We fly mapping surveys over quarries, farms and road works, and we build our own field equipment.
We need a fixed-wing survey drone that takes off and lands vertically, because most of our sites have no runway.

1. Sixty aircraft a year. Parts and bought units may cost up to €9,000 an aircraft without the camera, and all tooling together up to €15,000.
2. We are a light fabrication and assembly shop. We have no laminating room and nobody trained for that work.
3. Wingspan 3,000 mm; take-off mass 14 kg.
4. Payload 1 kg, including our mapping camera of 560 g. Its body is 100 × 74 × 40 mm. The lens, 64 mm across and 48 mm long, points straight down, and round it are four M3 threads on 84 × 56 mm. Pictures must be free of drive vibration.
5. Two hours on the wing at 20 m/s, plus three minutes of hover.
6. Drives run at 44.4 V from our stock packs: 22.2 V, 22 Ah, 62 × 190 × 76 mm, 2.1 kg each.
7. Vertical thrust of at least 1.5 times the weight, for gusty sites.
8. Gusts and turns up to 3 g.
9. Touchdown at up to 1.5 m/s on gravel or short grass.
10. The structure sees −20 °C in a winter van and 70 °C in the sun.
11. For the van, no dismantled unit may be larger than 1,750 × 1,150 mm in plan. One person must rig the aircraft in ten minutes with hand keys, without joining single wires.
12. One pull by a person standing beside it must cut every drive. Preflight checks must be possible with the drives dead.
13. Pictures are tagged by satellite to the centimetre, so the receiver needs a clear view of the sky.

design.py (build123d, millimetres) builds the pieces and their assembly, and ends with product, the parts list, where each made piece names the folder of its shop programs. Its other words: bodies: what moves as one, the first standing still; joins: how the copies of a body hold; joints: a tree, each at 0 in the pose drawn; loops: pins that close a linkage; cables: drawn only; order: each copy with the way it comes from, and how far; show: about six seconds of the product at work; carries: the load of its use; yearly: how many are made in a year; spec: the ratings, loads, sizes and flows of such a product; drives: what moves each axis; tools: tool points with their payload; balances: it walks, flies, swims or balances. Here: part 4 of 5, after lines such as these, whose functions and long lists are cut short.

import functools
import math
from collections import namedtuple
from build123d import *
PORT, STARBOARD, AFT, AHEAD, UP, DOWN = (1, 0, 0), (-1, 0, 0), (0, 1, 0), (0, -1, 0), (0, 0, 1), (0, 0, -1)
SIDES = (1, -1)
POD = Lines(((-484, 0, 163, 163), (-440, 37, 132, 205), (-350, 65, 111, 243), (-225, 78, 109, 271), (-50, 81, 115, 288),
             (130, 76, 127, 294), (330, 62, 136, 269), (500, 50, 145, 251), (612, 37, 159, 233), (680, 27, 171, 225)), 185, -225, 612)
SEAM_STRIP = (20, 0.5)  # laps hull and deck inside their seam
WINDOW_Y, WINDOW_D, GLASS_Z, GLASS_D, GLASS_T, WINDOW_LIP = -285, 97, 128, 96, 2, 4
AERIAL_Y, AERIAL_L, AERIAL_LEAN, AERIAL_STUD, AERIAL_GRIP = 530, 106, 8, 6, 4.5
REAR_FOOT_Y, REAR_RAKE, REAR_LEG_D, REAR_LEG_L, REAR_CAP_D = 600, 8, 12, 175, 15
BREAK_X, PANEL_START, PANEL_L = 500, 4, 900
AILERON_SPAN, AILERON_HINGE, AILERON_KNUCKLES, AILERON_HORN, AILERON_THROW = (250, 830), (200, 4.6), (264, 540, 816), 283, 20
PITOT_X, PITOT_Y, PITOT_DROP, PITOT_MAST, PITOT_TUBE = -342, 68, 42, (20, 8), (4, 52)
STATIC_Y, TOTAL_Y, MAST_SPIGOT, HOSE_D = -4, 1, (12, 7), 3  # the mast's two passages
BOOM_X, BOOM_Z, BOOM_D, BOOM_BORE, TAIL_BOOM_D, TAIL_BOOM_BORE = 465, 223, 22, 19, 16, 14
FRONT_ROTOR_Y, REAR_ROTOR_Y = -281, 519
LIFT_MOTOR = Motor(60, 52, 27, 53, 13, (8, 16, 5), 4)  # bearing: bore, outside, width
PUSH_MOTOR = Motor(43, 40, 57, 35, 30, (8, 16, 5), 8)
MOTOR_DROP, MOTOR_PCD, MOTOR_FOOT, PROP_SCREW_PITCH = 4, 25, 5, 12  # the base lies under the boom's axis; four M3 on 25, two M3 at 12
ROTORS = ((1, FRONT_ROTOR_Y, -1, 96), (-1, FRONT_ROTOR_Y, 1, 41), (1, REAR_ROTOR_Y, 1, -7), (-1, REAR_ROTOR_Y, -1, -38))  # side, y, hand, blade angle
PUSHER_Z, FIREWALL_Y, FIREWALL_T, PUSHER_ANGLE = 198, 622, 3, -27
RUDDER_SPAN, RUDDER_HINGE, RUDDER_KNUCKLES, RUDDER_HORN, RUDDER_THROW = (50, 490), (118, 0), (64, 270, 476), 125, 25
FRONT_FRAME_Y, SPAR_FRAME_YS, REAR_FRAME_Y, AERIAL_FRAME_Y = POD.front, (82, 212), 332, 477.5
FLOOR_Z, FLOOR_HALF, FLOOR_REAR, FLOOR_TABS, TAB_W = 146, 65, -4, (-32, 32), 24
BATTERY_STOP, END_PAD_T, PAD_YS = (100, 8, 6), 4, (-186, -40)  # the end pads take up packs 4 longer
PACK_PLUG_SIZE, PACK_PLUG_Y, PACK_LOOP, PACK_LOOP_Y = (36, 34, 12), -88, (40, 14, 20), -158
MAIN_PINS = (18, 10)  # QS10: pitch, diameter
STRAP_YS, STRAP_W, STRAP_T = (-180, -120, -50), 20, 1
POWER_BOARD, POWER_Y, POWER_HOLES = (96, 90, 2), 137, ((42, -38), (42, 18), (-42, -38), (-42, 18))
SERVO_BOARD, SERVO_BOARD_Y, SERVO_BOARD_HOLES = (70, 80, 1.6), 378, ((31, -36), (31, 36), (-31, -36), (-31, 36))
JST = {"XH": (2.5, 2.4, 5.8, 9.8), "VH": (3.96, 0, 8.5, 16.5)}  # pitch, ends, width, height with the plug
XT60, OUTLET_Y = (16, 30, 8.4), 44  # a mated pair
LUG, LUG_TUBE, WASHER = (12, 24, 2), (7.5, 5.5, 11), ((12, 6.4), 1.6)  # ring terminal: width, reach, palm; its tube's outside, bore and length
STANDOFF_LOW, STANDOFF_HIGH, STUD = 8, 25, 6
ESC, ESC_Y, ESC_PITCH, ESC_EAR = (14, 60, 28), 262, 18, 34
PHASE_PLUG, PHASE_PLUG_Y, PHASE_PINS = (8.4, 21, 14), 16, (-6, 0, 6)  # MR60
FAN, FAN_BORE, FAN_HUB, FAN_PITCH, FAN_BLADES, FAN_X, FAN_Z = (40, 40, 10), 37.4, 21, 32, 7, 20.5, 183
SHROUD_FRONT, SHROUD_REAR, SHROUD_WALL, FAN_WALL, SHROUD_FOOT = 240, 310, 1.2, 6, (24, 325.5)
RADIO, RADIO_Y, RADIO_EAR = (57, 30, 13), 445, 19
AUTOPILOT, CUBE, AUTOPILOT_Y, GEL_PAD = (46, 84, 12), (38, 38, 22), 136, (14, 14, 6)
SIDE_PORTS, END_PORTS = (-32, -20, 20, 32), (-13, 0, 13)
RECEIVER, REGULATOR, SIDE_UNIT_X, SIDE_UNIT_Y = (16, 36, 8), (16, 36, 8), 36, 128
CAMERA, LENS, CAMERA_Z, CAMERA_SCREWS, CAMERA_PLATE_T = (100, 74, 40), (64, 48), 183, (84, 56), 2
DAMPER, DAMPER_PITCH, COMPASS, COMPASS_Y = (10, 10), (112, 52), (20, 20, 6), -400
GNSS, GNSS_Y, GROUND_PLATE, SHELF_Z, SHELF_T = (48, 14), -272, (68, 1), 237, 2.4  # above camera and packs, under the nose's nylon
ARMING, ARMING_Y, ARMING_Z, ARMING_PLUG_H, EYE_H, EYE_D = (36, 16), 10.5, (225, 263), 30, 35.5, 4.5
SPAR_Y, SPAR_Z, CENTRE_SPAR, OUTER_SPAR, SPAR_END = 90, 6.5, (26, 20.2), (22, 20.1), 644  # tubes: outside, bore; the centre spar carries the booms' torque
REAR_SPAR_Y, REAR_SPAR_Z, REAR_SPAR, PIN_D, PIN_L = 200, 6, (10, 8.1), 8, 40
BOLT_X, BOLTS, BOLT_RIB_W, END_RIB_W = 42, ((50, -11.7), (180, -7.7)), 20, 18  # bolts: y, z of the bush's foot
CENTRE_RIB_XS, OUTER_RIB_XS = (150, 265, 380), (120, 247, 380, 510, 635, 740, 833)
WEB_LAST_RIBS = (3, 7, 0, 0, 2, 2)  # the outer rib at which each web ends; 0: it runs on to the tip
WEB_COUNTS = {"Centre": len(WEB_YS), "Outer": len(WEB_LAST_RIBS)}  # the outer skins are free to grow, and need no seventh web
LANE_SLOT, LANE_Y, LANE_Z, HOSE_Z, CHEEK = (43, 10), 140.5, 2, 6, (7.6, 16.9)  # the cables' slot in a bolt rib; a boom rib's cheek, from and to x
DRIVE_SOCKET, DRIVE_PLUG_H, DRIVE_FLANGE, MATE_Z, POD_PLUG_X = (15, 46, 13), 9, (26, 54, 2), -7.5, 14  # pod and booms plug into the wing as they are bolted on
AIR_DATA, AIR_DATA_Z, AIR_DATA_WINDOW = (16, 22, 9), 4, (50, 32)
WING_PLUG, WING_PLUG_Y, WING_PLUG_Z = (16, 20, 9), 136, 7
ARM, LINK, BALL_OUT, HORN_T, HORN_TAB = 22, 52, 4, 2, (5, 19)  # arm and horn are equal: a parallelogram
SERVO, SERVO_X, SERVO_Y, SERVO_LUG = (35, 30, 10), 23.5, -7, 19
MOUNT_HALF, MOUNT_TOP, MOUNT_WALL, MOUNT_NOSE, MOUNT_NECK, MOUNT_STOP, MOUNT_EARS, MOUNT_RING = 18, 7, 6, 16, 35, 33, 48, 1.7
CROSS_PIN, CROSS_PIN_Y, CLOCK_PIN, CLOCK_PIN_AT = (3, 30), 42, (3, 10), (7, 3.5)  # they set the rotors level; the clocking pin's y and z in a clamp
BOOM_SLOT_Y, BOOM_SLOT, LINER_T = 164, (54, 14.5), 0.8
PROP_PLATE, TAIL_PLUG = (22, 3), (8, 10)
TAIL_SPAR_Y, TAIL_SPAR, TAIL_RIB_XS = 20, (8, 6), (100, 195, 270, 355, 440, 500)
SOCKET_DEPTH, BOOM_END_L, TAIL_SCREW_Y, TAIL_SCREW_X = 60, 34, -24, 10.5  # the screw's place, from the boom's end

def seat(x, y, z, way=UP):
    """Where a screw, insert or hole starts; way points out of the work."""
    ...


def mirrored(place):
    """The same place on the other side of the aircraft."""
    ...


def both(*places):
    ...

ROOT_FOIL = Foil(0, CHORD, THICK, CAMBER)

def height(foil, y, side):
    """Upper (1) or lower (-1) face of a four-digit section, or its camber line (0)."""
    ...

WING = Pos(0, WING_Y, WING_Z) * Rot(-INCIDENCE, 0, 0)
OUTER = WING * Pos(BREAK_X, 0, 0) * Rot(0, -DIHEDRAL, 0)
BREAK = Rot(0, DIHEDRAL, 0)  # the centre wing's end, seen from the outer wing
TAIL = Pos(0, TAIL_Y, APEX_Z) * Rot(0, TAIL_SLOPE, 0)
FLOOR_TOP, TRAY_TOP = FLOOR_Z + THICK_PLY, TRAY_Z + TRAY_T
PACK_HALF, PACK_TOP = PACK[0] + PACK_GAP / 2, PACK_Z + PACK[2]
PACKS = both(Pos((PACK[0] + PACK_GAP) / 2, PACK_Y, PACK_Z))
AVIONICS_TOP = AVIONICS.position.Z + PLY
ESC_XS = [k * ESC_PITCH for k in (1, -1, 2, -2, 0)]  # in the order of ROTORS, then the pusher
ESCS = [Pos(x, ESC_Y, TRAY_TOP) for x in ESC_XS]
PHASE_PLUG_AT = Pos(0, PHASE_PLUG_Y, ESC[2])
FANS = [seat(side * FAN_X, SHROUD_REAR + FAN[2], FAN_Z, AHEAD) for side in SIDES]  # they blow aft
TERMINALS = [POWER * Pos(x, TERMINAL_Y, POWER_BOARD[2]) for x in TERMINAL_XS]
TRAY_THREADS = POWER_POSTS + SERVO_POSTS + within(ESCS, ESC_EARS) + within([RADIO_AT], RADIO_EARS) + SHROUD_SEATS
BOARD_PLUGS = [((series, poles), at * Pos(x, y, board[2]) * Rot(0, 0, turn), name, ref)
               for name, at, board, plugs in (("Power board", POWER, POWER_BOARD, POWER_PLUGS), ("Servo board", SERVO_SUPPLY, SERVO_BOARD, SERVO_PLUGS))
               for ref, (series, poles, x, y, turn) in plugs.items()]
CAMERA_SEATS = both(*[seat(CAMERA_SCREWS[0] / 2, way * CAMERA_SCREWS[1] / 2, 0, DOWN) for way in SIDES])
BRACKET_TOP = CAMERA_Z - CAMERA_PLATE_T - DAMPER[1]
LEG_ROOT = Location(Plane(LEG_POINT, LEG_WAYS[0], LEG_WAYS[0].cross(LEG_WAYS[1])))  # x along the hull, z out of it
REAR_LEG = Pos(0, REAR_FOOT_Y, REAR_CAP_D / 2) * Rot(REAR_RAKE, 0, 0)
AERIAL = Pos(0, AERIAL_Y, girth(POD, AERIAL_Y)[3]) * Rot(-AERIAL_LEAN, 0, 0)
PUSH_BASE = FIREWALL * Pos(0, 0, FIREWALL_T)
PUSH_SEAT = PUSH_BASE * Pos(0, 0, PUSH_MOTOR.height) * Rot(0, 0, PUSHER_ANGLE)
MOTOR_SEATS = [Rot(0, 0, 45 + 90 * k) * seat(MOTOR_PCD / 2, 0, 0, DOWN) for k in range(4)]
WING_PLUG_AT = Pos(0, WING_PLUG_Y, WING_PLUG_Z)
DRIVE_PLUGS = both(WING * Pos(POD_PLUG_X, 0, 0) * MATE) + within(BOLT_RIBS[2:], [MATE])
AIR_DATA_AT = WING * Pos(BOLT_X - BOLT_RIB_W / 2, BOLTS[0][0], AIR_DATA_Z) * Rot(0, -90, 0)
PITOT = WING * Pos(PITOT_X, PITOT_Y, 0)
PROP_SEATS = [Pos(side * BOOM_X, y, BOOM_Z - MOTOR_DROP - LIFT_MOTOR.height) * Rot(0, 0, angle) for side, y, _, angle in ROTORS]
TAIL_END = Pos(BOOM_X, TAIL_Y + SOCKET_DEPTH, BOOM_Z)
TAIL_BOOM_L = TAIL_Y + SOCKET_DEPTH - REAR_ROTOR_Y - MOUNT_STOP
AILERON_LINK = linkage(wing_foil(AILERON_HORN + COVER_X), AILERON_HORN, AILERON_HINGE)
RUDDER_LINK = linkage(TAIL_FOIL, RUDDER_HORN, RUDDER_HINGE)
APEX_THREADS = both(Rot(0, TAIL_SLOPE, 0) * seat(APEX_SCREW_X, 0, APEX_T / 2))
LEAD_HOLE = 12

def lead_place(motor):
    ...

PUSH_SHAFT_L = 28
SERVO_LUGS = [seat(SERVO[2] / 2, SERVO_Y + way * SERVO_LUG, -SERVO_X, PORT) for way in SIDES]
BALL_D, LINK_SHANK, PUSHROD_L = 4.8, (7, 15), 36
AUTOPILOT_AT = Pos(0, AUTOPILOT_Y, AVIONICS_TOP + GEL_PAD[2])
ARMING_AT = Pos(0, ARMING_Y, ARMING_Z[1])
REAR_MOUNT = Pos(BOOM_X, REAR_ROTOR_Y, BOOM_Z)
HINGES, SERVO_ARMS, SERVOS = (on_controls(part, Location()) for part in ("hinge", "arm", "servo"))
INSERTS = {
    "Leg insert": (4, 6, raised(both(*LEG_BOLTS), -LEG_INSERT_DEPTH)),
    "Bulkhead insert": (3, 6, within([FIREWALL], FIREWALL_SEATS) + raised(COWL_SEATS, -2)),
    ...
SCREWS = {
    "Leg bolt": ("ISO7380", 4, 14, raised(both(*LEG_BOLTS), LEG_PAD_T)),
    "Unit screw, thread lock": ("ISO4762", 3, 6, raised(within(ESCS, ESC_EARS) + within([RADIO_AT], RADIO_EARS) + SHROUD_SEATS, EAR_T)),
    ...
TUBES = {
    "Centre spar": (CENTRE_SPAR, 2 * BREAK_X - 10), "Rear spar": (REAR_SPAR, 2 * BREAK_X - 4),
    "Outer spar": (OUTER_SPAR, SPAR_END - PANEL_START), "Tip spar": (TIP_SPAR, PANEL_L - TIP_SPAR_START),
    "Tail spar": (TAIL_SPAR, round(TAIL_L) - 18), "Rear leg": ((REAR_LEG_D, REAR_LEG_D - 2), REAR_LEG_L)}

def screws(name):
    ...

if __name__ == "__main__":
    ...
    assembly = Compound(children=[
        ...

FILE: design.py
        *screws("Wing bolt, thread lock"),  # Wing bolt, thread lock
        *screws("Lock screw"),  # Lock screw
        *screws("Saddle screw, thread lock"),  # Saddle screw, thread lock
        *screws("Cap screw, thread lock"),  # Cap screw, thread lock
        *screws("Tail screw, nylon patch"),  # Tail screw, nylon patch
        *screws("Motor screw, thread lock"),  # Motor screw, thread lock
        *screws("Propeller screw, thread lock"),  # Propeller screw, thread lock
        *screws("Nacelle screw"),  # Nacelle screw
        *screws("Shell screw"),  # Shell screw
        *screws("Apex screw"),  # Apex screw
        *screws("Servo screw, thread lock"),  # Servo screw, thread lock
        *screws("Cover screw"),  # Cover screw
    ])


# ======== product ========
def n(name, *numbers):
    """Names of copies; a range counts as its numbers."""
    return [f"{name}-{k}" for item in numbers or (1,) for k in (item if isinstance(item, range) else [item])]


def share(name, count, k=0):
    """The copies of the k-th set of count."""
    return n(name, range(k * count + 1, (k + 1) * count + 1))


def xyz(vector):
    return [round(v, 5) for v in Vector(vector)]


def toward(frame, way=UP):
    """A direction given in a frame."""
    return xyz((frame * Pos(way)).position - frame.position)


HANDS = ("Port", "Starboard")
GLOSS, NYLON, ANODISED, BLACK = "#101113 paint", "#2b2c2e plastic", "#1b1c1e anodised aluminium", "#141414 plastic"


def handed(*names):
    return [f"{hand} {name}" for name in names for hand in HANDS]


MADE = (
    ("PC", "#101113 plastic", ["Hull", "Deck", "Centre upper skin", "Centre lower skin", *handed("upper skin", "lower skin")]),
    ("PA12", GLOSS, ["Nose", "Cowl", "Battery hatch", "Rear hatch", "Wing saddle", "Wing fairing", "Tail bulkhead", "Rear leg fairing", "Pitot mast", "Pylon", "Spinner",
                     "Front nacelle top", "Front nacelle bottom", "Rear nacelle top", "Rear nacelle bottom",
                     *handed("scoop", "leg", "root rib", "tip", "aileron", "tail panel", "ruddervator")]),
    ("PA12", NYLON, ["Hatch block", "Aerial seat", "Leg cradle", "Camera bracket", "Antenna shelf", "Fan shroud", "Bolt rib", "End rib", "Socket frame", "Centre nose strip", "Boom end",
                     *handed("boom rib", "hinge spar", "servo frame", "inner nose strip", "outer nose strip")]),
    ("plywood", "birch", ["Front frame", "Main frame", "Middle frame", "Rear frame", "Aerial frame", "Battery floor", "Battery stop", "Avionics tray",
                          "Centre rib", *[f"Outer rib {k + 1}" for k in range(len(OUTER_RIB_XS))]]),
    ("foam", "#2c2e30 plastic", [f"{wing} web {k + 1}" for wing, count in WEB_COUNTS.items() for k in range(count)]),
    ("rubber", "black rubber", ["Foot pad", "Battery pad"]),
    ("aluminium 5052-H32", "aluminium", ["Equipment tray", "Apex plate", "Ground plate"]),
    ("aluminium 5052-H32", ANODISED, ["Servo cover", "Camera plate"]),
    ("aluminium 6061-T6", ANODISED, ["Horn", "Propeller plate", "Firewall", "Clamp saddle", "Clamp cap", "Front motor mount", "Rear motor mount", "Spinner backplate", "Wing joiner"]),
    ("aluminium 6061-T6", "aluminium", ["Wing bush"]),
    ("stainless steel 304", "stainless steel", ["Aileron wire", "Ruddervator wire"]),
    ("FR4", "green", ["Power board", "Servo board"]))


def thread(d, seats, start, end, male=False, pitch=None):
    """Threads along each seat's axis."""
    return [{"male": male, "d": d, "pitch": pitch or {2: 0.4, 3: 0.5, 8: 1.25}[d], "from": xyz((s * Pos(0, 0, start)).position), "to": xyz((s * Pos(0, 0, end)).position)} for s in seats]


def bought(name, material, finish, grams, threads=()):
    return {"bought": name, "material": material, "finish": finish, "grams": grams, **({"threads": threads} if threads else {})}


def carbon_tube(sizes, length, extra=""):
    grams = round(math.pi / 4 * (sizes[0] ** 2 - sizes[1] ** 2) * length * 1.55e-3)
    return bought(f"roll-wrapped carbon tube {sizes[0]} x {sizes[1]} x {length}{extra}", "carbon fibre", "#101113 plastic", grams)


def motor_pieces(title, name, grams, bell_threads):
    base, stator, bell, magnets = grams
    return {f"{title} base": bought(name, "aluminium", ANODISED, base, thread(3, MOTOR_SEATS, 0, -MOTOR_FOOT)),
            f"{title} stator": bought(name, "copper", "copper", stator),
            f"{title} bearing": bought(name, "steel", "steel", 4),
            f"{title} bell": bought(name, "aluminium", ANODISED, bell, bell_threads),
            f"{title} magnets": bought(name, "steel", "nickel", magnets)}


def standoff(length):
    return bought(f"male-female hexagon standoff M3 x {length} + {STUD}, aluminium", "aluminium", "aluminium", round(0.07 * length + 0.1, 1),
                  thread(3, [Location()], 0, -STUD, True) + thread(3, [Location()], length, length - STUD))


SERVO_NAME, LINK_NAME = "digital wing servo 35 x 30 x 10, 7.4 V 2 A, 1.1 N m, steel gears 300:1", "ball link M2 with 4.8 ball"
FAN_NAME, DRIVE_POLES = "axial fan 40 x 40 x 10 with brushless motor, 5 V 0.5 A, 13000 rpm, 24 m3/h", "46 x 15, six poles of 40 A and ten signal poles"
PUSH_TOP = Pos(0, 0, PUSH_MOTOR.height + PUSH_SHAFT_L)
BOUGHT = {
    **{name: carbon_tube(*sizes) for name, sizes in TUBES.items()},
    "Centre spar": carbon_tube(*TUBES["Centre spar"], ", three quarters of its plies at 45 degrees"),
    # the tube maker cuts spars and booms to length, and slots and drills the booms
    "Boom": carbon_tube((BOOM_D, BOOM_BORE), REAR_ROTOR_Y - FRONT_ROTOR_Y - 2 * MOUNT_STOP, ", slotted and drilled"),
    "Tail boom": carbon_tube((TAIL_BOOM_D, TAIL_BOOM_BORE), TAIL_BOOM_L, ", drilled"),
    **{name: {**bought("glass-epoxy strip {} x {}".format(*SEAM_STRIP), "glass fibre", "#c9cfa6 plastic", 15), "flexible": True} for name in handed("seam strip")},
    **motor_pieces("Lift", "brushless outrunner motor 60 x 27, 180 rpm/V, 44.4 V 1500 W", (38, 105, 48, 42), thread(3, both(Pos(PROP_SCREW_PITCH / 2, 0, LIFT_MOTOR.height)), 0, -4.5)),
    **motor_pieces("Pusher", "brushless outrunner motor 43 x 57, 220 rpm/V, 44.4 V 1400 W, with angle sensor", (36, 140, 66, 52), thread(8, [PUSH_TOP], 0, -15, True) + thread(3, [PUSH_TOP], 0, -8)),
    "Clockwise propeller": bought("carbon propeller 22 x 7.2 in, clockwise", "carbon fibre", BLACK, 50),
    "Anticlockwise propeller": bought("carbon propeller 22 x 7.2 in, anticlockwise", "carbon fibre", BLACK, 50),
    "Pusher propeller": bought("carbon pusher propeller 15 x 10 in, reverse pitch", "carbon fibre", BLACK, 36),
    "Servo": bought(SERVO_NAME, "aluminium", ANODISED, 26, thread(2, SERVO_LUGS, 0, -SERVO[2])),
    "Servo arm": bought(SERVO_NAME, "aluminium", ANODISED, 2, thread(2, [Pos(0, ARM, 0)], 0, -2.5)),
    "Ball stud, thread lock": bought(LINK_NAME, "steel", "steel", 0.7, thread(2, [Location()], 0, -HORN_T, True)),
    "Ball socket": bought(LINK_NAME, "PA6", BLACK, 0.3, thread(2, [seat(0, LINK_SHANK[1], BALL_OUT, AFT)], 0, LINK_SHANK[0] - LINK_SHANK[1])),
    "Speed controller": bought("brushless speed controller 12S 44.4 V 60 A, with supply leads, MR60 socket and angle sensor input", "aluminium", ANODISED, 70),
    "Fan frame": bought(FAN_NAME, "PBT", BLACK, 10), "Fan rotor": bought(FAN_NAME, "PBT", BLACK, 7),
    "Phase plug": bought("MR60 three-pole motor plug 60 A", "PA6", "#e0b020 plastic", 4),
    "Slot liner": bought("rubber edge strip for cable slots", "rubber", "black rubber", 1),
    "Pack": bought("lithium battery pack 6S 22.2 V 22 Ah, with protection board, 200 A fuse, thermistor and lifting loop", "PVC", "#30343a plastic", 2100),
    "Pack plug": bought("QS10 anti-spark battery plug 200 A, right-angle", "PA6", BLACK, 34),
    "Arming socket": bought("QS10 panel socket 200 A, right-angle, with two fused taps, 3 A and 4 A", "PA6", BLACK, 38),
    "Arming plug": bought("QS10 anti-spark loop plug 200 A, with pull cord", "PA6", BLACK, 42),
    "Ring terminal": bought("ring terminal 16 mm2, M6", "copper", "tin", 5),
    # each board connector is drawn with its mating plug as one piece; only the header is soldered
    "Feed connector": bought("JST VH 2-pole latching header with its plug, 10 A", "PA6", "white plastic", 2),
    "Drive connector": bought("XT60PW board connector with its plug, 60 A", "PA6", "#e0b020 plastic", 8),
    **{name: bought(f"JST XH {poles}-pole header with its plug", "PA6", "white plastic", 0.3 * poles)
       for name, poles in (("Supply connector", 2), ("Signal connector", 3), ("Control connector", 5))},
    "Wing socket": bought("6-pole blind-mate socket 20 x 9", "PA6", "#2f7d4a plastic", 3),
    "Wing plug": bought("6-pole blind-mate plug 20 x 9", "PA6", "#2f7d4a plastic", 3),
    "Drive socket": bought(f"blind-mate right-angle socket {DRIVE_POLES}", "PA6", BLACK, 13),
    "Drive plug": bought(f"blind-mate flanged plug {DRIVE_POLES}", "PA6", BLACK, 14),
    "Tail socket": bought("3-pole round blind-mate socket 8", "PA6", BLACK, 1),
    "Tail plug": bought("3-pole round blind-mate plug 8", "PA6", BLACK, 1),
    "Strap": {**bought("hook-and-loop battery strap 20 wide", "webbing", "black fabric", 8), "flexible": True},
    "Short standoff": standoff(STANDOFF_LOW), "Tall standoff": standoff(STANDOFF_HIGH),
    "Autopilot": bought("autopilot with triple inertial sensors and barometer, on its carrier with two supply inputs, 5 V 3 W", "ABS", "#d86a1c plastic", 75),
    "End pad": bought(f"self-adhesive foam strip {BATTERY_STOP[2]} x {END_PAD_T}", "foam", "black rubber", 0.3),
    "Gel pad": bought("self-adhesive gel damping pad 14 x 14 x 6", "silicone", "#7fb2d8 rubber", 1.2),
    "Receiver": bought("control receiver 2.4 GHz, 5 V 0.5 W", "ABS", BLACK, 8),
    "Avionics regulator": bought("step-down regulator 12 to 100 V in, three fused outputs of 5 V, 5 A in all", "aluminium", ANODISED, 14),
    "Air data sensor": bought("air data sensor: differential pressure and barometer on its static port, I2C, 5 V", "ABS", BLACK, 5),
    "Compass": bought("three-axis compass, I2C, 5 V", "ABS", BLACK, 4),
    "Radio": bought("telemetry radio 900 MHz, 5 V 4 W", "aluminium", "aluminium", 24),
    "Aerial": bought("whip aerial 900 MHz with bulkhead stud", "ABS", BLACK, 14, thread(AERIAL_STUD, [Location()], 0, -9, True, 0.75)),
    "Satellite receiver": bought("RTK satellite receiver with its antenna, 5 V 1 W", "ABS", BLACK, 42),

    "Camera": bought("full-frame mapping camera with 35 mm lens, 5 V 6 W", "aluminium", ANODISED, 560, thread(3, CAMERA_SEATS, 0, -6)),
    "Damper": bought("silicone gel mount 10 x 10 M3, stud and tapped hole, 2 N/mm", "silicone", "#7fb2d8 rubber", 2.5,  # 18 Hz under the camera
                     thread(3, [Location()], 0, -STUD, True) + thread(3, [Location()], DAMPER[1], DAMPER[1] - 5)),
    "Window": bought(f"coated optical window {GLASS_D} x {GLASS_T}", "glass", "clear", 36),
    "Pitot tube": bought(f"pitot-static probe {PITOT_TUBE[0]} x {PITOT_TUBE[1]}", "aluminium", ANODISED, 2),
    "Rear foot": bought(f"rubber end cap for {REAR_LEG_D} tube", "rubber", "black rubber", 2),
    "Clinch nut": {"bought": "CLINCH M3"}, "Apex nut": {"bought": "CLINCH M3"}, "Aerial nut": {"bought": "ISO4035 M6x0.75"}, "Propeller washer": {"bought": "ISO7089 M8"}, "Propeller nut": {"bought": "ISO7040 M8"},
    "Incidence pin": {"bought": f"ISO2338 {PIN_D}x{PIN_L}"}, "Pushrod": {"bought": f"ROD M2x{PUSHROD_L}"},
    "Cross pin": {"bought": "ISO2338 {}x{}".format(*CROSS_PIN)}, "Clocking pin": {"bought": "ISO2338 {}x{}".format(*CLOCK_PIN)},
    "Terminal washer": {"bought": "ISO7089 M6"}, "Terminal nut": {"bought": "ISO7040 M6"},
    **{name: {"bought": f"INSERT M{d}x{length}"} for name, (d, length, _) in INSERTS.items()},
    **{name: {"bought": f"{standard} {'M' * (standard != 'TAPPING')}{d}x{length}", "finish": "blackened steel"} for name, (standard, d, length, _) in SCREWS.items()}}

ROTOR_NAMES = ("front port rotor", "front starboard rotor", "rear port rotor", "rear starboard rotor")
PROPELLERS = ("Clockwise propeller-1", "Anticlockwise propeller-1", "Anticlockwise propeller-2", "Clockwise propeller-2")
MOTOR_MOUNTS = share("Front motor mount", 2) + share("Rear motor mount", 2)
SURFACES = handed("aileron", "ruddervator")
THROWS = [AILERON_THROW] * 2 + [RUDDER_THROW] * 2
bodies, joints, loops, drives = {"airframe": []}, [], [], []


def hinge(name, moves, place, way, on="airframe", throw=None):
    bodies[name] = moves
    joints.append({"name": name, "type": "hinge", "on": on, "moves": name, "at": xyz(place.position), "axis": toward(place, way), **({"range": [-throw, throw]} if throw else {})})


for k, name in enumerate(ROTOR_NAMES):
    hinge(name, [*n("Lift bell", k + 1), *n("Lift magnets", k + 1), PROPELLERS[k], *n("Propeller plate", k + 1), *share("Propeller screw, thread lock", 2, k)], PROP_SEATS[k], (0, 0, ROTORS[k][2]))
    drives.append({"joint": name, "by": n("Lift stator", k + 1) + n("Lift magnets", k + 1), "rated": 1.1, "peak": 1.8, "speed": 6100 * 6})
hinge("pusher", [f"{name}-1" for name in ("Pusher bell", "Pusher magnets", "Spinner backplate", "Pusher propeller", "Propeller washer", "Propeller nut", "Spinner", "Spinner screw, thread lock")], PUSH_SEAT, UP)
drives.append({"joint": "pusher", "by": ["Pusher stator-1", "Pusher magnets-1"], "rated": 1.0, "peak": 1.8, "speed": 8000 * 6})
for k, hand in enumerate(HANDS):
    hinge(f"{hand.lower()} fan", n("Fan rotor", k + 1), FANS[k], UP)
    drives.append({"joint": f"{hand.lower()} fan", "by": n("Fan frame", k + 1) + n("Fan rotor", k + 1), "rated": 0.001, "peak": 0.002, "speed": 13000 * 6})
# The servo sets the throw; rod and surface only follow it.
for k, surface in enumerate(SURFACES):
    name = surface.lower()
    hinge(f"{name} servo", n("Servo arm", k + 1) + n("Ball stud, thread lock", 2 * k + 1), SERVO_ARMS[k], PORT, throw=THROWS[k])
    hinge(f"{name} rod", n("Pushrod", k + 1) + share("Ball socket", 2, k), SERVO_ARMS[k] * Pos(0, 0, -ARM), PORT, f"{name} servo", THROWS[k] + 1)
    hinge(name, n(surface) + n("Horn", k + 1) + n("Ball stud, thread lock", 2 * k + 2), HINGES[k], PORT, throw=THROWS[k] + 1)
    loops.append({"between": [f"{name} rod", name], "at": xyz((HINGES[k] * Pos(0, 0, -ARM)).position), "axis": toward(HINGES[k], PORT)})
    drives.append({"joint": f"{name} servo", "by": n("Servo", k + 1) + n("Servo arm", k + 1), "rated": 0.4, "peak": 1.1, "speed": 400})

# "press": inserts are melted in, clinch nuts are swaged into the sheet, and plugs hold by their spring contacts
# "glue": epoxy, but for pads, ground plate and the small cased units, which stick by adhesive tape
# "tie": the straps pass round packs and floor, and close by hook and loop
# Plastic grows far more with heat than carbon or steel, so each of these is bonded at one end only and slides in all its other holes: an outer spar
# in its root rib, a tip spar in its tip, a tail spar and a ruddervator wire at the apex, an aileron wire in its outboard knuckle.
joins = []


def join(how, firsts, seconds):
    joins.extend([a, b, how] for a in firsts for b in seconds)


def ones(*names):
    return [f"{name}-1" for name in names]


FRAMES = ones("Main frame", "Middle frame", "Rear frame", "Aerial frame")
join("glue", ones("Hull", "Deck"), FRAMES + ones("Front frame", "Tail bulkhead"))
join("glue", ones("Hull", "Deck"), ones(*handed("seam strip")))
join("glue", n("Hull"), ones("Deck", "Leg cradle", "Rear leg fairing", *handed("scoop")))
join("glue", n("Equipment tray"), FRAMES)
joins += [[plug, esc, "press"] for plug, esc in zip(share("Phase plug", 5), share("Speed controller", 5))]
CLINCH_NUTS = share("Clinch nut", len(TRAY_THREADS))
join("press", CLINCH_NUTS, n("Equipment tray"))
join("glue", n("Battery floor"), ones("Front frame", "Leg cradle") + share("Battery stop", 2) + share("Battery pad", 2))
join("tie", share("Strap", 3), n("Battery floor"))
join("glue", n("Wing saddle"), ones("Deck", "Main frame", "Middle frame", "Arming socket") + share("Drive plug", 2))
join("glue", n("Rear leg"), ones("Tail bulkhead", "Rear leg fairing", "Rear foot"))
join("glue", n("Avionics tray"), share("Gel pad", 4) + ones("Receiver", "Avionics regulator"))
join("glue", n("Ground plate"), ones("Antenna shelf", "Satellite receiver"))
join("glue", n("Autopilot"), share("Gel pad", 4))
join("solder", n("Power board"), share("Drive connector", 5) + ones("Signal connector"))
SERVO_HEADERS = n("Feed connector") + share("Supply connector", 2) + n("Signal connector", 2, 3, 4, 5) + n("Control connector")
join("solder", n("Servo board"), SERVO_HEADERS)
joins += [["Hatch block-1", "Front frame-1", "glue"], ["Hatch block-2", "Aerial frame-1", "glue"], ["Window-1", "Nose-1", "glue"], ["Aerial seat-1", "Deck-1", "glue"],
          ["Compass-1", "Camera bracket-1", "glue"], ["Air data sensor-1", "Bolt rib-1", "glue"], ["Arming plug-1", "Arming socket-1", "press"],
          ["Centre upper skin-1", "Centre lower skin-1", "glue"], ["Pitot mast-1", "Centre lower skin-1", "glue"], ["Pitot tube-1", "Pitot mast-1", "glue"]]
join("press", share("Leg insert", 4), n("Leg cradle"))
join("press", share("Bulkhead insert", 6), n("Tail bulkhead"))
join("press", share("Shelf insert", 3), n("Antenna shelf"))
join("press", share("Shroud insert", 4), n("Fan shroud"))
join("press", share("Bracket insert", 8), n("Camera bracket"))
join("press", n("Cover insert", range(3, 8)) + share("Wing insert", 4), n("Wing saddle"))
BUSHED_RIBS = share("Bolt rib", 2) + ones(*handed("boom rib"))
CENTRE_RIBS = share("Centre rib", 6) + BUSHED_RIBS + share("End rib", 2)
join("glue", CENTRE_RIBS, ones("Centre upper skin", "Centre lower skin", "Centre spar", "Rear spar"))
join("glue", n("Socket frame"), share("Bolt rib", 2) + share("Drive socket", 2))


def webs(wing, k):
    return [f"{wing} web {j + 1}-{k + 1}" for j in range(WEB_COUNTS[wing])]


for k in range(4):
    join("glue", share("Wing bush", 2, k), [BUSHED_RIBS[k]])
    join("press", share("Pylon insert", 2, k), n("Pylon", k // 2 + 1))
    join("clamp", n("Clamp saddle", k + 1) + n("Clamp cap", k + 1), n("Boom", k // 2 + 1))
    join("glue", [MOTOR_MOUNTS[k]], n("Boom", k % 2 + 1) + n("Tail boom", k - 1) * (k > 1))
    join("press", [MOTOR_MOUNTS[k]], n("Cross pin", k + 1) if k < 2 else share("Cross pin", 2, k - 1))
    join("glue", n("Horn", k + 1), n(SURFACES[k]))
for k, hand in enumerate(HANDS):
    ribs = [f"Outer rib {j + 1}-{k + 1}" for j in range(len(OUTER_RIB_XS))]
    upper, lower, root, tip, hinge_spar, frame, panel = ones(*[f"{hand} {name}" for name in ("upper skin", "lower skin", "root rib", "tip", "hinge spar", "servo frame", "tail panel")])
    strips = ones(f"{hand} inner nose strip", f"{hand} outer nose strip")
    join("glue", ones("Centre upper skin", "Centre lower skin") + share("Centre rib", 3, k), webs("Centre", k))
    for strip, its_ribs in zip(share("Centre nose strip", 2, k), (share("Centre rib", 3, k)[:1], share("Centre rib", 3, k)[1:])):
        join("glue", [strip], ones("Centre upper skin", "Centre lower skin") + its_ribs)
    join("glue", [upper, lower], ribs + webs("Outer", k) + strips + [root, tip, hinge_spar])
    for name, last in zip(webs("Outer", k), WEB_LAST_RIBS):
        join("glue", [name], ribs[:last or None])
    join("glue", n("Boom end", k + 1), n("Tail boom", k + 1) + n("Tail socket", k + 1))
    join("glue", [lower], [upper, frame])
    join("glue", n("Outer spar", k + 1), [root] + n("Wing joiner", k + 1))
    join("glue", n("Tip spar", k + 1), [tip])
    join("glue", [root], n("Incidence pin", k + 1) + n("Wing plug", k + 1))
    join("glue", [panel], n("Tail spar", k + 1) + n("Ruddervator wire", k + 1) + n("Tail plug", k + 1))
    join("press", share("Apex nut", 2, k), n("Apex plate", k + 1))
    join("press", share("Wing insert", 2, k + 2), n("Pylon", k + 1))
    joins += [[f"Aileron wire-{k + 1}", hinge_spar, "glue"], [f"Slot liner-{k + 1}", f"Boom-{k + 1}", "glue"], [f"Foot pad-{k + 1}", f"{hand} leg-1", "glue"],
              [f"Wing socket-{k + 1}", f"End rib-{k + 1}", "glue"], [f"Lock insert-{k + 1}", f"End rib-{k + 1}", "press"],
              [f"Cover insert-{k + 1}", f"Hatch block-{k + 1}", "press"], [f"Pack plug-{k + 1}", f"Pack-{k + 1}", "press"], [f"End pad-{k + 1}", f"Battery stop-{k + 1}", "glue"],
              [f"Drive socket-{k + 3}", f"{hand} boom rib-1", "glue"], [f"Drive plug-{k + 3}", f"Pylon-{k + 1}", "glue"],
              [f"Tail insert-{k + 1}", f"Boom end-{k + 1}", "press"], [f"Clocking pin-{k + 1}", f"Clamp saddle-{2 * k + 1}", "press"]]


# ======== wiring ========
def lead(d, finish, *corners):
    """A cable along straight runs, which rounds each corner."""
    points = [c.position if isinstance(c, Location) else Vector(c) for c in corners]
    ways = [(b - a).normalized() for a, b in zip(points, points[1:])]
    through = [(points[0], ways[0])]
    for corner, before, after in zip(points[1:], ways, ways[1:]):
        back = 3.15 * d * math.tan(math.radians(before.get_angle(after)) / 2)
        through += [(corner - before * back, before), (corner + after * back, after)]
    through.append((points[-1], ways[-1]))
    kept = [step for step, before in zip(through, [None] + through) if not before or (step[0] - before[0]).length > 0.5]
    return {"d": d, "finish": finish, "through": [["airframe", xyz(at), xyz(way)] for at, way in kept]}


def pair(d, finish, *corners):
    """The same lead to port and to starboard."""
    points = [c.position if isinstance(c, Location) else Vector(c) for c in corners]
    return [lead(d, finish, *[(side * p.X, p.Y, p.Z) for p in points]) for side in SIDES]


def servo_pair(*corners):
    """Supply, return and signal, side by side."""
    points = [c.position if isinstance(c, Location) else Vector(c) for c in corners]
    return [wire for k, finish in enumerate((RED, DARK, GREY), -1) for wire in pair(CORE_D, finish, *[p + Vector(1, 1, 1) * (0.6 * k * CORE_D) for p in points])]


def plug_top(board, ref, x=0):
    (series, _), at = next((kind, at) for kind, at, name, r in BOARD_PLUGS if (name, r) == (board, ref))
    return at.position + (x, 0, JST[series][3])


def rise(point, z):
    return [point, (point.X, point.Y, z)]


def lane(x, y, z=LANE_Z):
    return WING * Pos(x, y, z)


def through_wing(y):
    """From the pod's socket to the boom's."""
    return [lane(POD_PLUG_X + DRIVE_SOCKET[0] / 2, y), lane(70, y), lane(CENTRE_RIB_XS[0], y, LANE_Z + 2), lane(CENTRE_RIB_XS[2], y, LANE_Z + 2),
            lane(BOOM_X - 30, y), lane(BOOM_X - DRIVE_SOCKET[0] / 2, y)]


def under_plug(k, x, y):
    return (DRIVE_PLUGS[k] * Pos(x, y, -DRIVE_PLUG_H)).position


def port(x, y):
    return AUTOPILOT_AT * Pos(x, y, AUTOPILOT[2] / 2)


def hose(mast_y, way):
    """From a passage of the mast to the air data sensor."""
    y = PITOT_Y + (STATIC_Y + TOTAL_Y) / 2 + way * (HOSE_D / 2 + 0.1)
    return lead(HOSE_D, "clear", PITOT * Pos(0, mast_y, height(ROOT_FOIL, PITOT_Y, -1) + 2), PITOT * Pos(0, mast_y, HOSE_Z), lane(PITOT_X + 40, y, HOSE_Z),
                lane(20 - BOLT_X, y, HOSE_Z), *[AIR_DATA_AT * Pos(0, way * HOSE_D, AIR_DATA[2] + z) for z in (14, 0)])


RED, DARK, GREY = "red rubber", "black rubber", "grey rubber"
MAIN_D, TWIN_D, PHASE_D, SIGNAL_D, FINE_D, CORE_D = 8.5, 4, 7, 2.5, 1.6, 1.2  # 16 mm2 in silicone; 12 AWG; three of 14 AWG in a sleeve; supply pair or coax; twisted pair; 24 AWG
PIN_X, PACK_X, PACK_LEAD_Z, ARMING_LEAD_Z = MAIN_PINS[0] / 2, PACKS[0].position.X, PACK_TOP + PACK_PLUG_SIZE[2] / 2, ARMING_Z[0] + 6.5
PLUG_FRONT, PLUG_REAR, ARMING_FRONT, ARMING_REAR = (y + way * length / 2 for y, length in ((PACK_PLUG_Y, PACK_PLUG_SIZE[1]), (ARMING_Y, ARMING[1])) for way in (-1, 1))
PLUS_LUG, MINUS_LUG = ((at * Pos(0, -LUG[1], LUG_TUBE[0] / 2)).position for at in TERMINALS)
OUTLET_REAR, ESC_FRONT, ESC_Z, HARNESS_Z, SHROUD_OVER = POWER_Y + OUTLET_Y + XT60[1] / 2, ESC_Y - ESC[1] / 2, TRAY_TOP + ESC[2] / 2, 226, 208
PHASE_TOPS = [(at * PHASE_PLUG_AT * Pos(0, 0, PHASE_PLUG[2])).position for at in ESCS]
FRONT_LANE, REAR_LANE, TAIL_LANE, CHANNEL_Z = LANE_Y - 14.5, LANE_Y + 12, LANE_Y + 18.5, BOOM_Z + 5.3
BOOT = lead_place(LIFT_MOTOR) + LEAD_HOLE / 2 - 1.2
SIDE_X, END_Y, RADIO_TOP, REGULATOR_Z = AUTOPILOT[0] / 2 - 1, AUTOPILOT[1] / 2 - 1, TRAY_TOP + RADIO[2], AVIONICS_TOP + REGULATOR[2] / 2
REGULATOR_FRONT, REGULATOR_REAR = SIDE_UNIT_Y - REGULATOR[1] / 2, SIDE_UNIT_Y + REGULATOR[1] / 2
NOSE_RUN = [(66, POD.front - 14, 180), (66, FLOOR_REAR, 180), (52, SPAR_FRAME_YS[0] - 4, 198), (44, AUTOPILOT_Y + SIDE_PORTS[0], 210), port(SIDE_X, SIDE_PORTS[0]).position]
EYE = (ARMING_AT * Pos(0, 0, EYE_H)).position

# Supply rails
#   44.4 V 200 A: two 6S 22 Ah packs in series, each with its own fuse and protection, through QS10 plugs and the arming plug (pulling it is the stop: it cuts
#           every drive) to the power board's M6 terminals; 16 mm2. 59 A in hover, 100 A in transition (59 + 41), and 180 A with all drives at their peak (4 x 34 + 41 + 2);
#           the last 2 A are the servo board's, and branch off ahead of the arming plug.
#   5 V 5 A, live with the packs: the avionics regulator, from the arming socket's tap ahead of the plug, so that checks are made with the drives dead.
#           0.9 A to the autopilot's first input, and through it its sensors; 1.2 A to the camera; 0.8 A to the radio.
#   7.4 V 5 A, one rail for each side, live with the packs too: step-down converters on the servo board, from the arming socket's second tap with its 4 A fuse.
#           Each bears its aileron and ruddervator servo stalled together, 2 x 2 A.
#   5 V 3 A: third converter on the servo board. J7, 0.9 A: the autopilot's second input. J8, 1 A: the two fans.
# Drives
#   Lift motors (34 A at peak torque) and pusher (41 A): a 60 A speed controller each, fed from an XT60 by 12 AWG, with a signal pair from the autopilot
#   and an MR60 plug for the three phases; the lift motors' go on by the 40 A poles of the drive plugs. They sense back EMF and brake electrically.
#   The pusher's controller also reads the motor's angle sensor, and holds the blades level whenever it isn't driving: they can't reach the ground.
#   Ailerons and ruddervators: servo board J2 to J5, by the drive plugs, wing plugs and tail plugs; the autopilot's four pulses come in at J6.
#   Signal poles of the drive plugs: 1 to 3 the ruddervator servo, 4 to 6 the aileron servo, 7 to 10 the air data sensor (5 V, SCL, SDA, ground).
# Sensors
#   Pack voltage and current: power board J8. Satellite receiver (and through it the compass), camera, control receiver, radio and air data sensor
#   (by the starboard drive plug): the autopilot's side sockets. Two hoses bring total and static pressure from the pitot mast to the air data sensor.
# Leads of several cores, but for the servos' and the fans', are drawn as one; the motors' own bullet plugs and the ties that hold the leads to the frames aren't drawn
cables = [
    lead(MAIN_D, RED, *[(side * (PACK_X + PIN_X), PLUG_FRONT - ahead, PACK_LEAD_Z) for side, ahead in ((1, 0), (1, 32), (-1, 32), (-1, 0))]),
    lead(MAIN_D, DARK, (PACK_X - PIN_X, PLUG_REAR, PACK_LEAD_Z), (PACK_X - PIN_X + 1, STRAP_YS[2] + 14, PACK_LEAD_Z), (MINUS_LUG.X, FLOOR_REAR, ARMING_LEAD_Z),
         (MINUS_LUG.X, ARMING_REAR + 20, ARMING_LEAD_Z), MINUS_LUG - (0, 18, 0), MINUS_LUG),
    lead(MAIN_D, RED, (PIN_X - PACK_X, PLUG_REAR, PACK_LEAD_Z), (PIN_X - PACK_X, STRAP_YS[2] + 8, PACK_LEAD_Z), (-PIN_X, ARMING_FRONT - 12, ARMING_LEAD_Z), (-PIN_X, ARMING_FRONT, ARMING_LEAD_Z)),
    lead(MAIN_D, RED, (PIN_X, ARMING_REAR, ARMING_LEAD_Z), (PIN_X, ARMING_REAR + 20, ARMING_LEAD_Z), PLUS_LUG - (0, 18, 0), PLUS_LUG),
    lead(3, DARK, EYE, EYE + (16, 0, 0), EYE + (16, 50, -2.5), EYE + (16, 110, -2.5), EYE + (-16, 110, -2.5), EYE + (-16, 50, -2.5), EYE + (-16, 0, 0), EYE + (-1, 0, 0)),  # the pull cord
    lead(FINE_D, RED, (-PIN_X, ARMING_REAR, ARMING_LEAD_Z), (-PIN_X, ARMING_REAR + 30, ARMING_LEAD_Z), (SIDE_UNIT_X - 4, SPAR_FRAME_YS[0] - 4, 214),
         (SIDE_UNIT_X - 4, REGULATOR_FRONT - 12, REGULATOR_Z), (SIDE_UNIT_X - 4, REGULATOR_FRONT, REGULATOR_Z)),
    lead(FINE_D, DARK, MINUS_LUG + (LUG_TUBE[0] / 2, 5, 0), MINUS_LUG + (12, 5, 0), (SIDE_UNIT_X, MINUS_LUG.Y + 8, REGULATOR_Z), (SIDE_UNIT_X, REGULATOR_FRONT, REGULATOR_Z)),
    *[lead(TWIN_D, finish, (x + way * 3.6, OUTLET_REAR, ESC_Z), (x + way * 3.6, ESC_FRONT, ESC_Z)) for x in ESC_XS for way, finish in ((-1, RED), (1, DARK))],
    # in the pod, to the drive plugs
    *pair(PHASE_D, DARK, *rise(PHASE_TOPS[0], HARNESS_Z), (POD_PLUG_X - 3.6, 205, HARNESS_Z), (POD_PLUG_X - 3.6, 172, HARNESS_Z), under_plug(0, -3.6, -10)),
    *pair(PHASE_D, DARK, *rise(PHASE_TOPS[2], HARNESS_Z), (POD_PLUG_X + 4, 205, HARNESS_Z), (POD_PLUG_X + 4, 190, HARNESS_Z), under_plug(0, 4, 8)),
    *servo_pair(*rise(plug_top("Servo board", "J2"), 212), (11, SHROUD_REAR - 4, 214), (11, ESC_Y + 4, 232.5), (11.5, 192, 232.5), under_plug(0, -2.5, 18)),
    *servo_pair(*rise(plug_top("Servo board", "J4"), 218), (7.5, SHROUD_REAR - 4, 220), (7, ESC_Y + 4, 232.5), (8, 192, 232.5), under_plug(0, -6, 18)),
    lead(FINE_D, GREY, under_plug(1, -4, -16), (-20, AUTOPILOT_Y + 12, 228), port(-33, SIDE_PORTS[2]) * Pos(0, 0, 14), port(-33, SIDE_PORTS[2]), port(-SIDE_X, SIDE_PORTS[2])),
    # in the wing
    *[wire for y in (FRONT_LANE, REAR_LANE) for wire in pair(PHASE_D, DARK, *through_wing(y))],
    *servo_pair(*through_wing(TAIL_LANE)),
    *servo_pair(*through_wing(WING_PLUG_Y)[:2], lane(BOOM_X - 30, WING_PLUG_Y, WING_PLUG_Z + 0.5), lane(BREAK_X - WING_PLUG[0], WING_PLUG_Y, WING_PLUG_Z + 0.5)),
    *servo_pair(OUTER * BREAK * Pos(WING_PLUG[0], 0, 0) * WING_PLUG_AT, OUTER * Pos(40, WING_PLUG_Y, WING_PLUG_Z - 1), OUTER * Pos(OUTER_RIB_XS[1] + 5, WING_PLUG_Y, WING_PLUG_Z),
          *[OUTER * AILERON_LINK.servo * Pos(SERVO_X - SERVO[0] / 2 - x, SERVO_Y - 8, 2) for x in (20, 0)]),
    hose(STATIC_Y, -1), hose(TOTAL_Y, 1),
    lead(FINE_D, GREY, *[AIR_DATA_AT * Pos(4, AIR_DATA[1] / 2 + y, 4) for y in (0, 5)], lane(20, SPAR_Y - 12, 21.5), lane(0, SPAR_Y + 10, 21.5),
         lane(-POD_PLUG_X, LANE_Y - 32, -2), lane(-POD_PLUG_X, LANE_Y - DRIVE_SOCKET[1] / 2, -2)),
    # in the booms
    *pair(PHASE_D, DARK, under_plug(2, 0, -5), (BOOM_X, BOOM_SLOT_Y - 24, BOOM_Z), (BOOM_X, FRONT_ROTOR_Y + 90, CHANNEL_Z), (BOOM_X, FRONT_ROTOR_Y + BOOT, CHANNEL_Z)),
    *pair(PHASE_D, DARK, under_plug(2, -2, 5), (BOOM_X - 2, BOOM_SLOT_Y + 24, BOOM_Z), (BOOM_X - 1, REAR_ROTOR_Y - 90, CHANNEL_Z), (BOOM_X - 1, REAR_ROTOR_Y - BOOT, CHANNEL_Z)),
    *servo_pair(under_plug(2, 4, 8), (BOOM_X + 4.5, BOOM_SLOT_Y + 16, BOOM_Z + 2), REAR_MOUNT * Pos(5.5, -MOUNT_STOP - 4, 4), REAR_MOUNT * Pos(7.5, -BOOT, 4.6), REAR_MOUNT * Pos(7.5, 0, 4.6),
          REAR_MOUNT * Pos(0, MOUNT_STOP - 4, 4), REAR_MOUNT * Pos(0, 60, 4), *[TAIL_END * Pos(-2.5, -y, 0) for y in (BOOM_END_L + 20, TAIL_PLUG[1])]),
    *servo_pair(*[TAIL_END * Pos(0, TAIL_PLUG[1] + y, 0) for y in (0, 8)], TAIL * Pos(TAIL_RIB_XS[1] - 4, SOCKET_DEPTH + 8, 0),
          *[TAIL * RUDDER_LINK.servo * Pos(SERVO_X + SERVO[0] / 2 + x, SERVO_Y + 8, 2) for x in (12, 0)]),
    # pusher: phases and angle sensor
    lead(PHASE_D, DARK, *rise(PHASE_TOPS[4], HARNESS_Z), (0, SERVO_BOARD_Y, HARNESS_Z), (0, RADIO_Y + 10, PUSHER_Z + 2), (0, AERIAL_Y + 20, PUSHER_Z + 2),
         PUSH_BASE * Pos(0, lead_place(PUSH_MOTOR), -30), PUSH_BASE * Pos(0, lead_place(PUSH_MOTOR), -12)),
    lead(SIGNAL_D, GREY, (4, ESC_FRONT, ESC_Z + 10), (4, ESC_FRONT - 9, ESC_Z + 10), (4, ESC_FRONT - 9, 202), (9, ESC_Y - 4, 203), (9, SHROUD_REAR - 8, SHROUD_OVER), (7, SERVO_BOARD_Y, SHROUD_OVER),
         (8, RADIO_Y + 10, PUSHER_Z), *[PUSH_BASE * Pos(-lead_place(PUSH_MOTOR), 0, z) for z in (-30, 0)]),
    *[lead(FINE_D, GREY, port(x / 10, END_Y), port(x / 10, END_Y + 13), (x / 10, OUTLET_REAR - 2, 186), (x, ESC_FRONT - 10, ESC_Z + 10), (x, ESC_FRONT, ESC_Z + 10)) for x in ESC_XS],
    lead(3, GREY, *rise(plug_top("Servo board", "J6"), SHROUD_OVER), (-9, SHROUD_REAR - 8, SHROUD_OVER), (-9, ESC_Y - 6, SHROUD_OVER), port(END_PORTS[2], END_Y + 24), port(END_PORTS[2], END_Y)),
    lead(3, RED, *rise(plug_top("Servo board", "J7"), SHROUD_OVER), (-27, REAR_FRAME_Y + 26, SHROUD_OVER), (-27, ESC_FRONT - 4, SHROUD_OVER), port(END_PORTS[0], END_Y + 20), port(END_PORTS[0], END_Y)),
    # the servo board's feed: plus from the tap ahead of the arming plug, minus from the packs' terminal
    *[lead(FINE_D, finish, *start, *[(x + core, y, z) for x, y, z in ((34, POWER_Y + 18, 187), (34, OUTLET_REAR, 190), (27, ESC_FRONT, 197), (27, SHROUD_REAR - 12, SHROUD_OVER),
                                                                      (27, REAR_FRAME_Y + 26, SHROUD_OVER))], *rise(plug_top("Servo board", "J1", core), 198)[::-1])
      for core, finish, start in ((-0.9, RED, [(-PIN_X - 3, ARMING_REAR, ARMING_LEAD_Z - 2.5), (-PIN_X - 3, ARMING_REAR + 28, ARMING_LEAD_Z - 2.5),
                                               (30, SPAR_FRAME_YS[0] - 8, 205), (31, POWER_Y - 45, 187)]),
                                  (0.9, DARK, [MINUS_LUG + (LUG_TUBE[0] / 2, 9, 0), MINUS_LUG + (9.5, 9, 0), (33.5, POWER_Y - 41, 187)]))],
    lead(FINE_D, GREY, *rise(plug_top("Power board", "J8"), 188), (-34, POWER_Y + 18, 188), (-35, AUTOPILOT_Y + SIDE_PORTS[3], 188), port(-35, SIDE_PORTS[3]), port(-SIDE_X, SIDE_PORTS[3])),
    *[lead(CORE_D, finish, *rise(plug_top("Servo board", "J8", side + core), 192), (side * 30 + core, SERVO_BOARD_Y - 10, 196),
           *[(side * FAN_X + core, SHROUD_REAR + FAN[2] + y, FAN_Z + 19.4) for y in (12, 0)]) for side in SIDES for core, finish in ((-CORE_D / 2, RED), (CORE_D / 2, DARK))],
    # avionics
    *[lead(FINE_D, finish, (side * (SIDE_UNIT_X + 6), AUTOPILOT_Y + SIDE_PORTS[1], AVIONICS_TOP + sizes[2]), port(side * (SIDE_UNIT_X - 2), SIDE_PORTS[1]), port(side * SIDE_X, SIDE_PORTS[1]))
      for side, finish, sizes in zip(SIDES, (RED, GREY), (REGULATOR, RECEIVER))],
    lead(FINE_D, RED, (SIDE_UNIT_X + 5, REGULATOR_REAR, REGULATOR_Z), (46, OUTLET_REAR, 201), (46, ESC_Y + 20, SHROUD_OVER), (40, REAR_FRAME_Y, SHROUD_OVER), *rise(Vector(18, RADIO_Y - 8, RADIO_TOP), 192)[::-1]),
    lead(FINE_D, GREY, port(SIDE_X, SIDE_PORTS[3]), port(44, SIDE_PORTS[3]), (49, OUTLET_REAR, 200), (49, ESC_Y + 20, SHROUD_OVER), (42.5, REAR_FRAME_Y, SHROUD_OVER), *rise(Vector(24, RADIO_Y, RADIO_TOP), 190)[::-1]),
    lead(SIGNAL_D, DARK, *rise(Vector(-20, RADIO_Y + 8, RADIO_TOP), 208), (-12, AERIAL_FRAME_Y, 212), AERIAL * Pos(0, 0, -26), AERIAL * Pos(0, 0, -9)),
    lead(FINE_D, RED, (SIDE_UNIT_X + 5, REGULATOR_FRONT, REGULATOR_Z), (SIDE_UNIT_X + 5, REGULATOR_FRONT - 8, REGULATOR_Z + 1),
         *[(x - 3 * (y > 0), y, z + 2.5) for x, y, z in NOSE_RUN[2::-1]], (64, WINDOW_Y + 6, CAMERA_Z + 17), (CAMERA[0] / 2, WINDOW_Y, CAMERA_Z + 17)),
    lead(3, GREY, (CAMERA[0] / 2, WINDOW_Y, CAMERA_Z + 12), (64, WINDOW_Y + 6, CAMERA_Z + 12), *NOSE_RUN),
    lead(3, GREY, *[(-x, y, z) for x, y, z in [(GNSS[0] / 2, GNSS_Y, SHELF_Z + 6), (44, GNSS_Y, SHELF_Z + 4), (60, GNSS_Y + 6, 206), (65, POD.front - 30, 182), *NOSE_RUN]]),
    lead(FINE_D, GREY, (0, COMPASS_Y + COMPASS[1] / 2, BRACKET_TOP + 3), (0, WINDOW_Y - 56, BRACKET_TOP + 3), (0, WINDOW_Y - 44, SHELF_Z + 5), (0, GNSS_Y - GNSS[0] / 2, SHELF_Z + 5))]


# ======== order of assembly ========
# Leads are laid before the skin or tube that hides them is closed. Joiners, incidence pins and wing plugs cure with the outer wing plugged onto the centre wing
def put(names, way=UP, travel=60):
    return {"put": [names] if isinstance(names, str) else list(names), "from": xyz(way), "travel": travel}


def first(*names):
    return {"put": list(names)}


def group(name, *parts):
    return {"group": name, "steps": list(parts)}


def drive(name, *numbers):
    """Screws or inserts, each along its own axis; those that are parallel share a step."""
    *_, length, seats = SCREWS.get(name) or INSERTS[name]
    ways = {}
    for copy in n(name, *numbers or [range(1, len(seats) + 1)]):
        ways.setdefault(tuple(toward(seats[int(copy.split("-")[-1]) - 1])), []).append(copy)
    return [put(names, way, length + 25) for way, names in ways.items()]


def motor(title, k):
    return n(f"{title} base", k + 1) + n(f"{title} stator", k + 1) + share(f"{title} bearing", 2, k) + n(f"{title} bell", k + 1) + n(f"{title} magnets", k + 1)


def linkage_steps(k):
    """The servo goes in on its cover; then the ball links are screwed into arm and horn."""
    inward = toward(SERVO_ARMS[k], (-SIDES[k % 2], 0, 0))
    ends = [n("Ball socket", j) + n("Ball stud, thread lock", j) for j in (2 * k + 1, 2 * k + 2)]
    return [group(f"servo {k + 1}", first(*n("Servo", k + 1), *n("Servo arm", k + 1)), put(n("Servo cover", k + 1), toward(SERVOS[k], DOWN)), *drive("Servo screw, thread lock", 2 * k + 1, 2 * k + 2)),
            put(f"@servo {k + 1}", toward(SERVOS[k], DOWN)), *drive("Cover screw", range(4 * k + 1, 4 * k + 5)),
            group(f"link {k + 1}", first(*n("Pushrod", k + 1)), *[put(end, toward(SERVO_ARMS[k], way), 20) for end, way in zip(ends, (AHEAD, AFT))]),
            {"put": [f"@link {k + 1}"], "path": [xyz(Vector(inward) * 4), xyz(Vector(toward(SERVO_ARMS[k], DOWN)) * 40)]}]


def outer_wing(k):
    hand, side, frame = HANDS[k], SIDES[k], both(OUTER)[k]
    up, down, out, inward = (toward(frame, way) for way in (UP, DOWN, (side, 0, 0), (-side, 0, 0)))
    level = (-side, 0, 0)
    ribs = [f"Outer rib {j + 1}-{k + 1}" for j in range(len(OUTER_RIB_XS))]
    return [group(f"{hand} wing",
                  first(f"{hand} lower skin-1"), put(f"{hand} servo frame-1", up),
                  group(f"{hand} ladder", first(*n("Outer spar", k + 1)), *[put(rib, inward, SPAR_END) for rib in ribs[4::-1]], put(n("Tip spar", k + 1), out, 200),
                        *[put(rib, out, 200) for rib in ribs[5:]], put(webs("Outer", k), up), put(f"{hand} inner nose strip-1", toward(frame, AHEAD)),
                        put(f"{hand} outer nose strip-1", toward(frame, AHEAD)), put(f"{hand} tip-1", out), put(f"{hand} root rib-1", inward), put(n("Wing joiner", k + 1), inward, 200),
                        put(n("Incidence pin", k + 1) + n("Wing plug", k + 1), level)),
                  put(f"@{hand} ladder", up),
                  group(f"{hand} hinge", first(f"{hand} hinge spar-1"), put(f"{hand} aileron-1", toward(frame, AFT)), put(n("Aileron wire", k + 1), out, 600)),
                  put(f"@{hand} hinge", up), put(f"{hand} upper skin-1", up), put(n("Horn", k + 1), toward(HINGES[k], DOWN)), *linkage_steps(k)),
            put(f"@{hand} wing", (side, 0, 0), 200)]

def boom(k):
    clamps, screws_ = range(2 * k + 1, 2 * k + 3), range(4 * k + 1, 4 * k + 5)
    steps_ = [first(*n("Pylon", k + 1)), *drive("Wing insert", 2 * k + 5, 2 * k + 6), *drive("Pylon insert", screws_), put(n("Clamp saddle", clamps), DOWN),
              *drive("Saddle screw, thread lock", screws_), put(n("Boom", k + 1), AHEAD, 560), put(n("Clocking pin", k + 1), PORT, 20), put(n("Slot liner", k + 1)),
              put(n("Clamp cap", clamps), DOWN), *drive("Cap screw, thread lock", screws_), put(n("Drive plug", k + 3), toward(WING))]
    for j, way, pin in ((k, AHEAD, k + 1), (k + 2, AFT, 2 * k + 3)):
        steps_ += [put(MOTOR_MOUNTS[j], way), put(n("Cross pin", pin), PORT, 40), put(motor("Lift", j), DOWN), *drive("Motor screw, thread lock", range(4 * j + 1, 4 * j + 5))]
    end = group(f"{HANDS[k]} boom end", first(*n("Boom end", k + 1)), *drive("Tail insert", k + 1), put(n("Tail socket", k + 1), AFT, 20))
    steps_ += [put(n("Tail boom", k + 1), AFT), put(n("Cross pin", 2 * k + 4), PORT, 40), end, put(f"@{HANDS[k]} boom end", AFT)]
    return [group(f"{HANDS[k]} boom", *steps_), put(f"@{HANDS[k]} boom", toward(WING, DOWN))]


def tail_half(k):
    hand, frame = HANDS[k], both(TAIL)[k]
    inward = toward(frame, (-SIDES[k], 0, 0))
    return group(f"{hand} tail", first(f"{hand} tail panel-1"), put(n("Tail spar", k + 1), inward, 560), put(n("Tail plug", k + 1), AHEAD, 100),
                 put(f"{hand} ruddervator-1", toward(frame, AFT)), put(n("Ruddervator wire", k + 1), inward, 520), put(n("Horn", k + 3), toward(HINGES[k + 2], DOWN)), *linkage_steps(k + 2))


def centre_half(k):
    """The webs set the ribs' pitch, and the boom rib and end rib are pushed up against them."""
    out = (SIDES[k], 0, 0)
    return [*[put(rib, out, BREAK_X) for rib in share("Centre rib", 3, k)], put(webs("Centre", k), toward(WING)),
            *[put(strip, toward(WING, AHEAD)) for strip in share("Centre nose strip", 2, k)], put(f"{HANDS[k]} boom rib-1", out), put(n("End rib", k + 1), out), put(n("Wing socket", k + 1), out)]


def apex(k):
    nuts = [put(nut, toward(at, DOWN), 10) for nut, at in zip(share("Apex nut", 2, k), APEX_THREADS)]
    return [group(f"apex {k + 1}", first(*n("Apex plate", k + 1)), *nuts), put(f"@apex {k + 1}", toward(TAIL, STARBOARD))]


WING_UP, LEG_DOWN = toward(WING), toward(REAR_LEG, DOWN)
order = [
    first("Hull-1"), put("Port seam strip-1", STARBOARD, 20), put("Starboard seam strip-1", PORT, 20),
    put(FRAMES, UP, 100), group("tray", first("Equipment tray-1"), put(CLINCH_NUTS, DOWN, 20)), {"put": ["@tray"], "path": [[0, 0, 2], [0, -420, 0], [0, 0, 100]]},
    group("cradle", first("Leg cradle-1"), *drive("Leg insert")), put("@cradle", UP, 100),
    group("battery bay", first("Front frame-1"), put("Battery floor-1", AFT), put(share("Battery stop", 2) + share("Battery pad", 2)), put(share("End pad", 2)),
          put("Hatch block-1", AFT), *drive("Cover insert", 1)),
    put("@battery bay", UP, 100),
    group("bulkhead", first("Tail bulkhead-1"), *drive("Bulkhead insert")), put("@bulkhead"),
    put(share("Short standoff", 8)), put(share("Speed controller", 5) + n("Radio")), *drive("Unit screw, thread lock", range(1, 13)),
    group("fans", first("Fan shroud-1"), *drive("Shroud insert"), *[put(n("Fan frame", k) + n("Fan rotor", k), AFT) for k in (1, 2)], *drive("Fan screw")),
    put("@fans", UP, 100), *drive("Unit screw, thread lock", 13, 14), put(share("Phase plug", 5)),
    group("power board", first("Power board-1"), put(ones("Signal connector") + share("Drive connector", 5)), put(share("Ring terminal", 2)),
          put(share("Terminal washer", 2)), put(share("Terminal washer", 2, 1), DOWN), *drive("Terminal screw"), put(share("Terminal nut", 2))), put("@power board", UP, 100),
    group("servo board", first("Servo board-1"), put(SERVO_HEADERS)), put("@servo board", UP, 100),
    *drive("Board screw"), put(share("Tall standoff", 4)), put("Avionics tray-1"), *drive("Tray screw"),
    put(share("Gel pad", 4) + ones("Receiver", "Avionics regulator")), put("Autopilot-1"),
    put("Hatch block-2", AHEAD, 20), *drive("Cover insert", 2),
    group("deck", first("Deck-1"), put("Aerial seat-1", toward(AERIAL, DOWN), 15), put("Aerial-1", toward(AERIAL)), put("Aerial nut-1", toward(AERIAL, DOWN), 15)), put("@deck", UP, 130),
    group("saddle", first("Wing saddle-1"), *drive("Wing insert", range(1, 5)), *drive("Cover insert", range(3, 8)), put("Arming socket-1"), put(share("Drive plug", 2), WING_UP)),
    put("@saddle"),
    put("Port scoop-1", PORT), put("Starboard scoop-1", STARBOARD),
    *[put(f"{hand} leg-1", toward(root)) for hand, root in zip(HANDS, both(LEG_ROOT))], *drive("Leg bolt"), put(share("Foot pad", 2), DOWN),
    put("Rear leg-1", LEG_DOWN), put("Rear leg fairing-1", LEG_DOWN, 180), put("Rear foot-1", LEG_DOWN),
    group("camera mount", first("Camera bracket-1"), *drive("Bracket insert"), put(share("Damper", 4) + n("Compass")),
          group("camera", first("Camera-1"), put("Camera plate-1", DOWN), *drive("Camera screw")), put("@camera"), *drive("Damper screw")),
    put("@camera mount", AHEAD), *drive("Bracket screw"),
    group("antenna", first("Antenna shelf-1"), *drive("Shelf insert"), put("Ground plate-1"), put("Satellite receiver-1")), put("@antenna", AHEAD), *drive("Shelf screw"),
    group("nose", first("Nose-1"), put("Window-1", DOWN)), put("@nose", AHEAD, 240), *drive("Nose screw"),
    group("pusher", first("Firewall-1"), put(motor("Pusher", 0), AFT), *drive("Pusher screw, thread lock")), put("@pusher", AFT), *drive("Firewall screw, thread lock"),
    put("Cowl-1", AFT, 120), *drive("Cowl screw"),
    *[put(name, AFT) for name in ones("Spinner backplate", "Pusher propeller", "Propeller washer", "Propeller nut", "Spinner")], *drive("Spinner screw, thread lock"),
    group("centre wing", first("Centre lower skin-1"),
          group("centre ladder", first("Socket frame-1"), put(share("Drive socket", 2), toward(WING, DOWN)), put("Bolt rib-1", PORT), put("Bolt rib-2", STARBOARD),
                put("Air data sensor-1", STARBOARD, 20), put(ones("Centre spar", "Rear spar"), PORT, BREAK_X + 100), *centre_half(0), *centre_half(1),
                put(share("Wing bush", 8), WING_UP), *drive("Lock insert"), put(share("Drive socket", 2, 1), toward(WING, DOWN))),
          put("@centre ladder", WING_UP), put("Centre upper skin-1", WING_UP), put("Pitot mast-1", toward(WING, DOWN)), put("Pitot tube-1", toward(WING, AHEAD))),
    put("@centre wing", WING_UP), *drive("Wing bolt, thread lock", range(1, 5)), put("Wing fairing-1", WING_UP), *drive("Fairing screw"),
    *boom(0), *boom(1), *drive("Wing bolt, thread lock", range(5, 9)),
    {"put": share("Strap", 3), "in_place": "threaded"}, put(share("Pack", 2), UP, 150),  # the straps lie open; the packs' weight keeps it upright under one outer wing
    *outer_wing(0), *outer_wing(1), *drive("Lock screw"),
    group("tail", tail_half(0), first("@Port tail"), *apex(0), *apex(1), tail_half(1), put("@Starboard tail", toward(mirrored(TAIL), STARBOARD)), *drive("Apex screw")),
    put("@tail", AFT, 100), *drive("Tail screw, nylon patch"),
    put(share("Front nacelle top", 2) + share("Rear nacelle top", 2)), *drive("Nacelle screw"),
    put(share("Front nacelle bottom", 2) + share("Rear nacelle bottom", 2), DOWN), *drive("Shell screw"),
    put(PROPELLERS, DOWN), put(share("Propeller plate", 4), DOWN), *drive("Propeller screw, thread lock"),
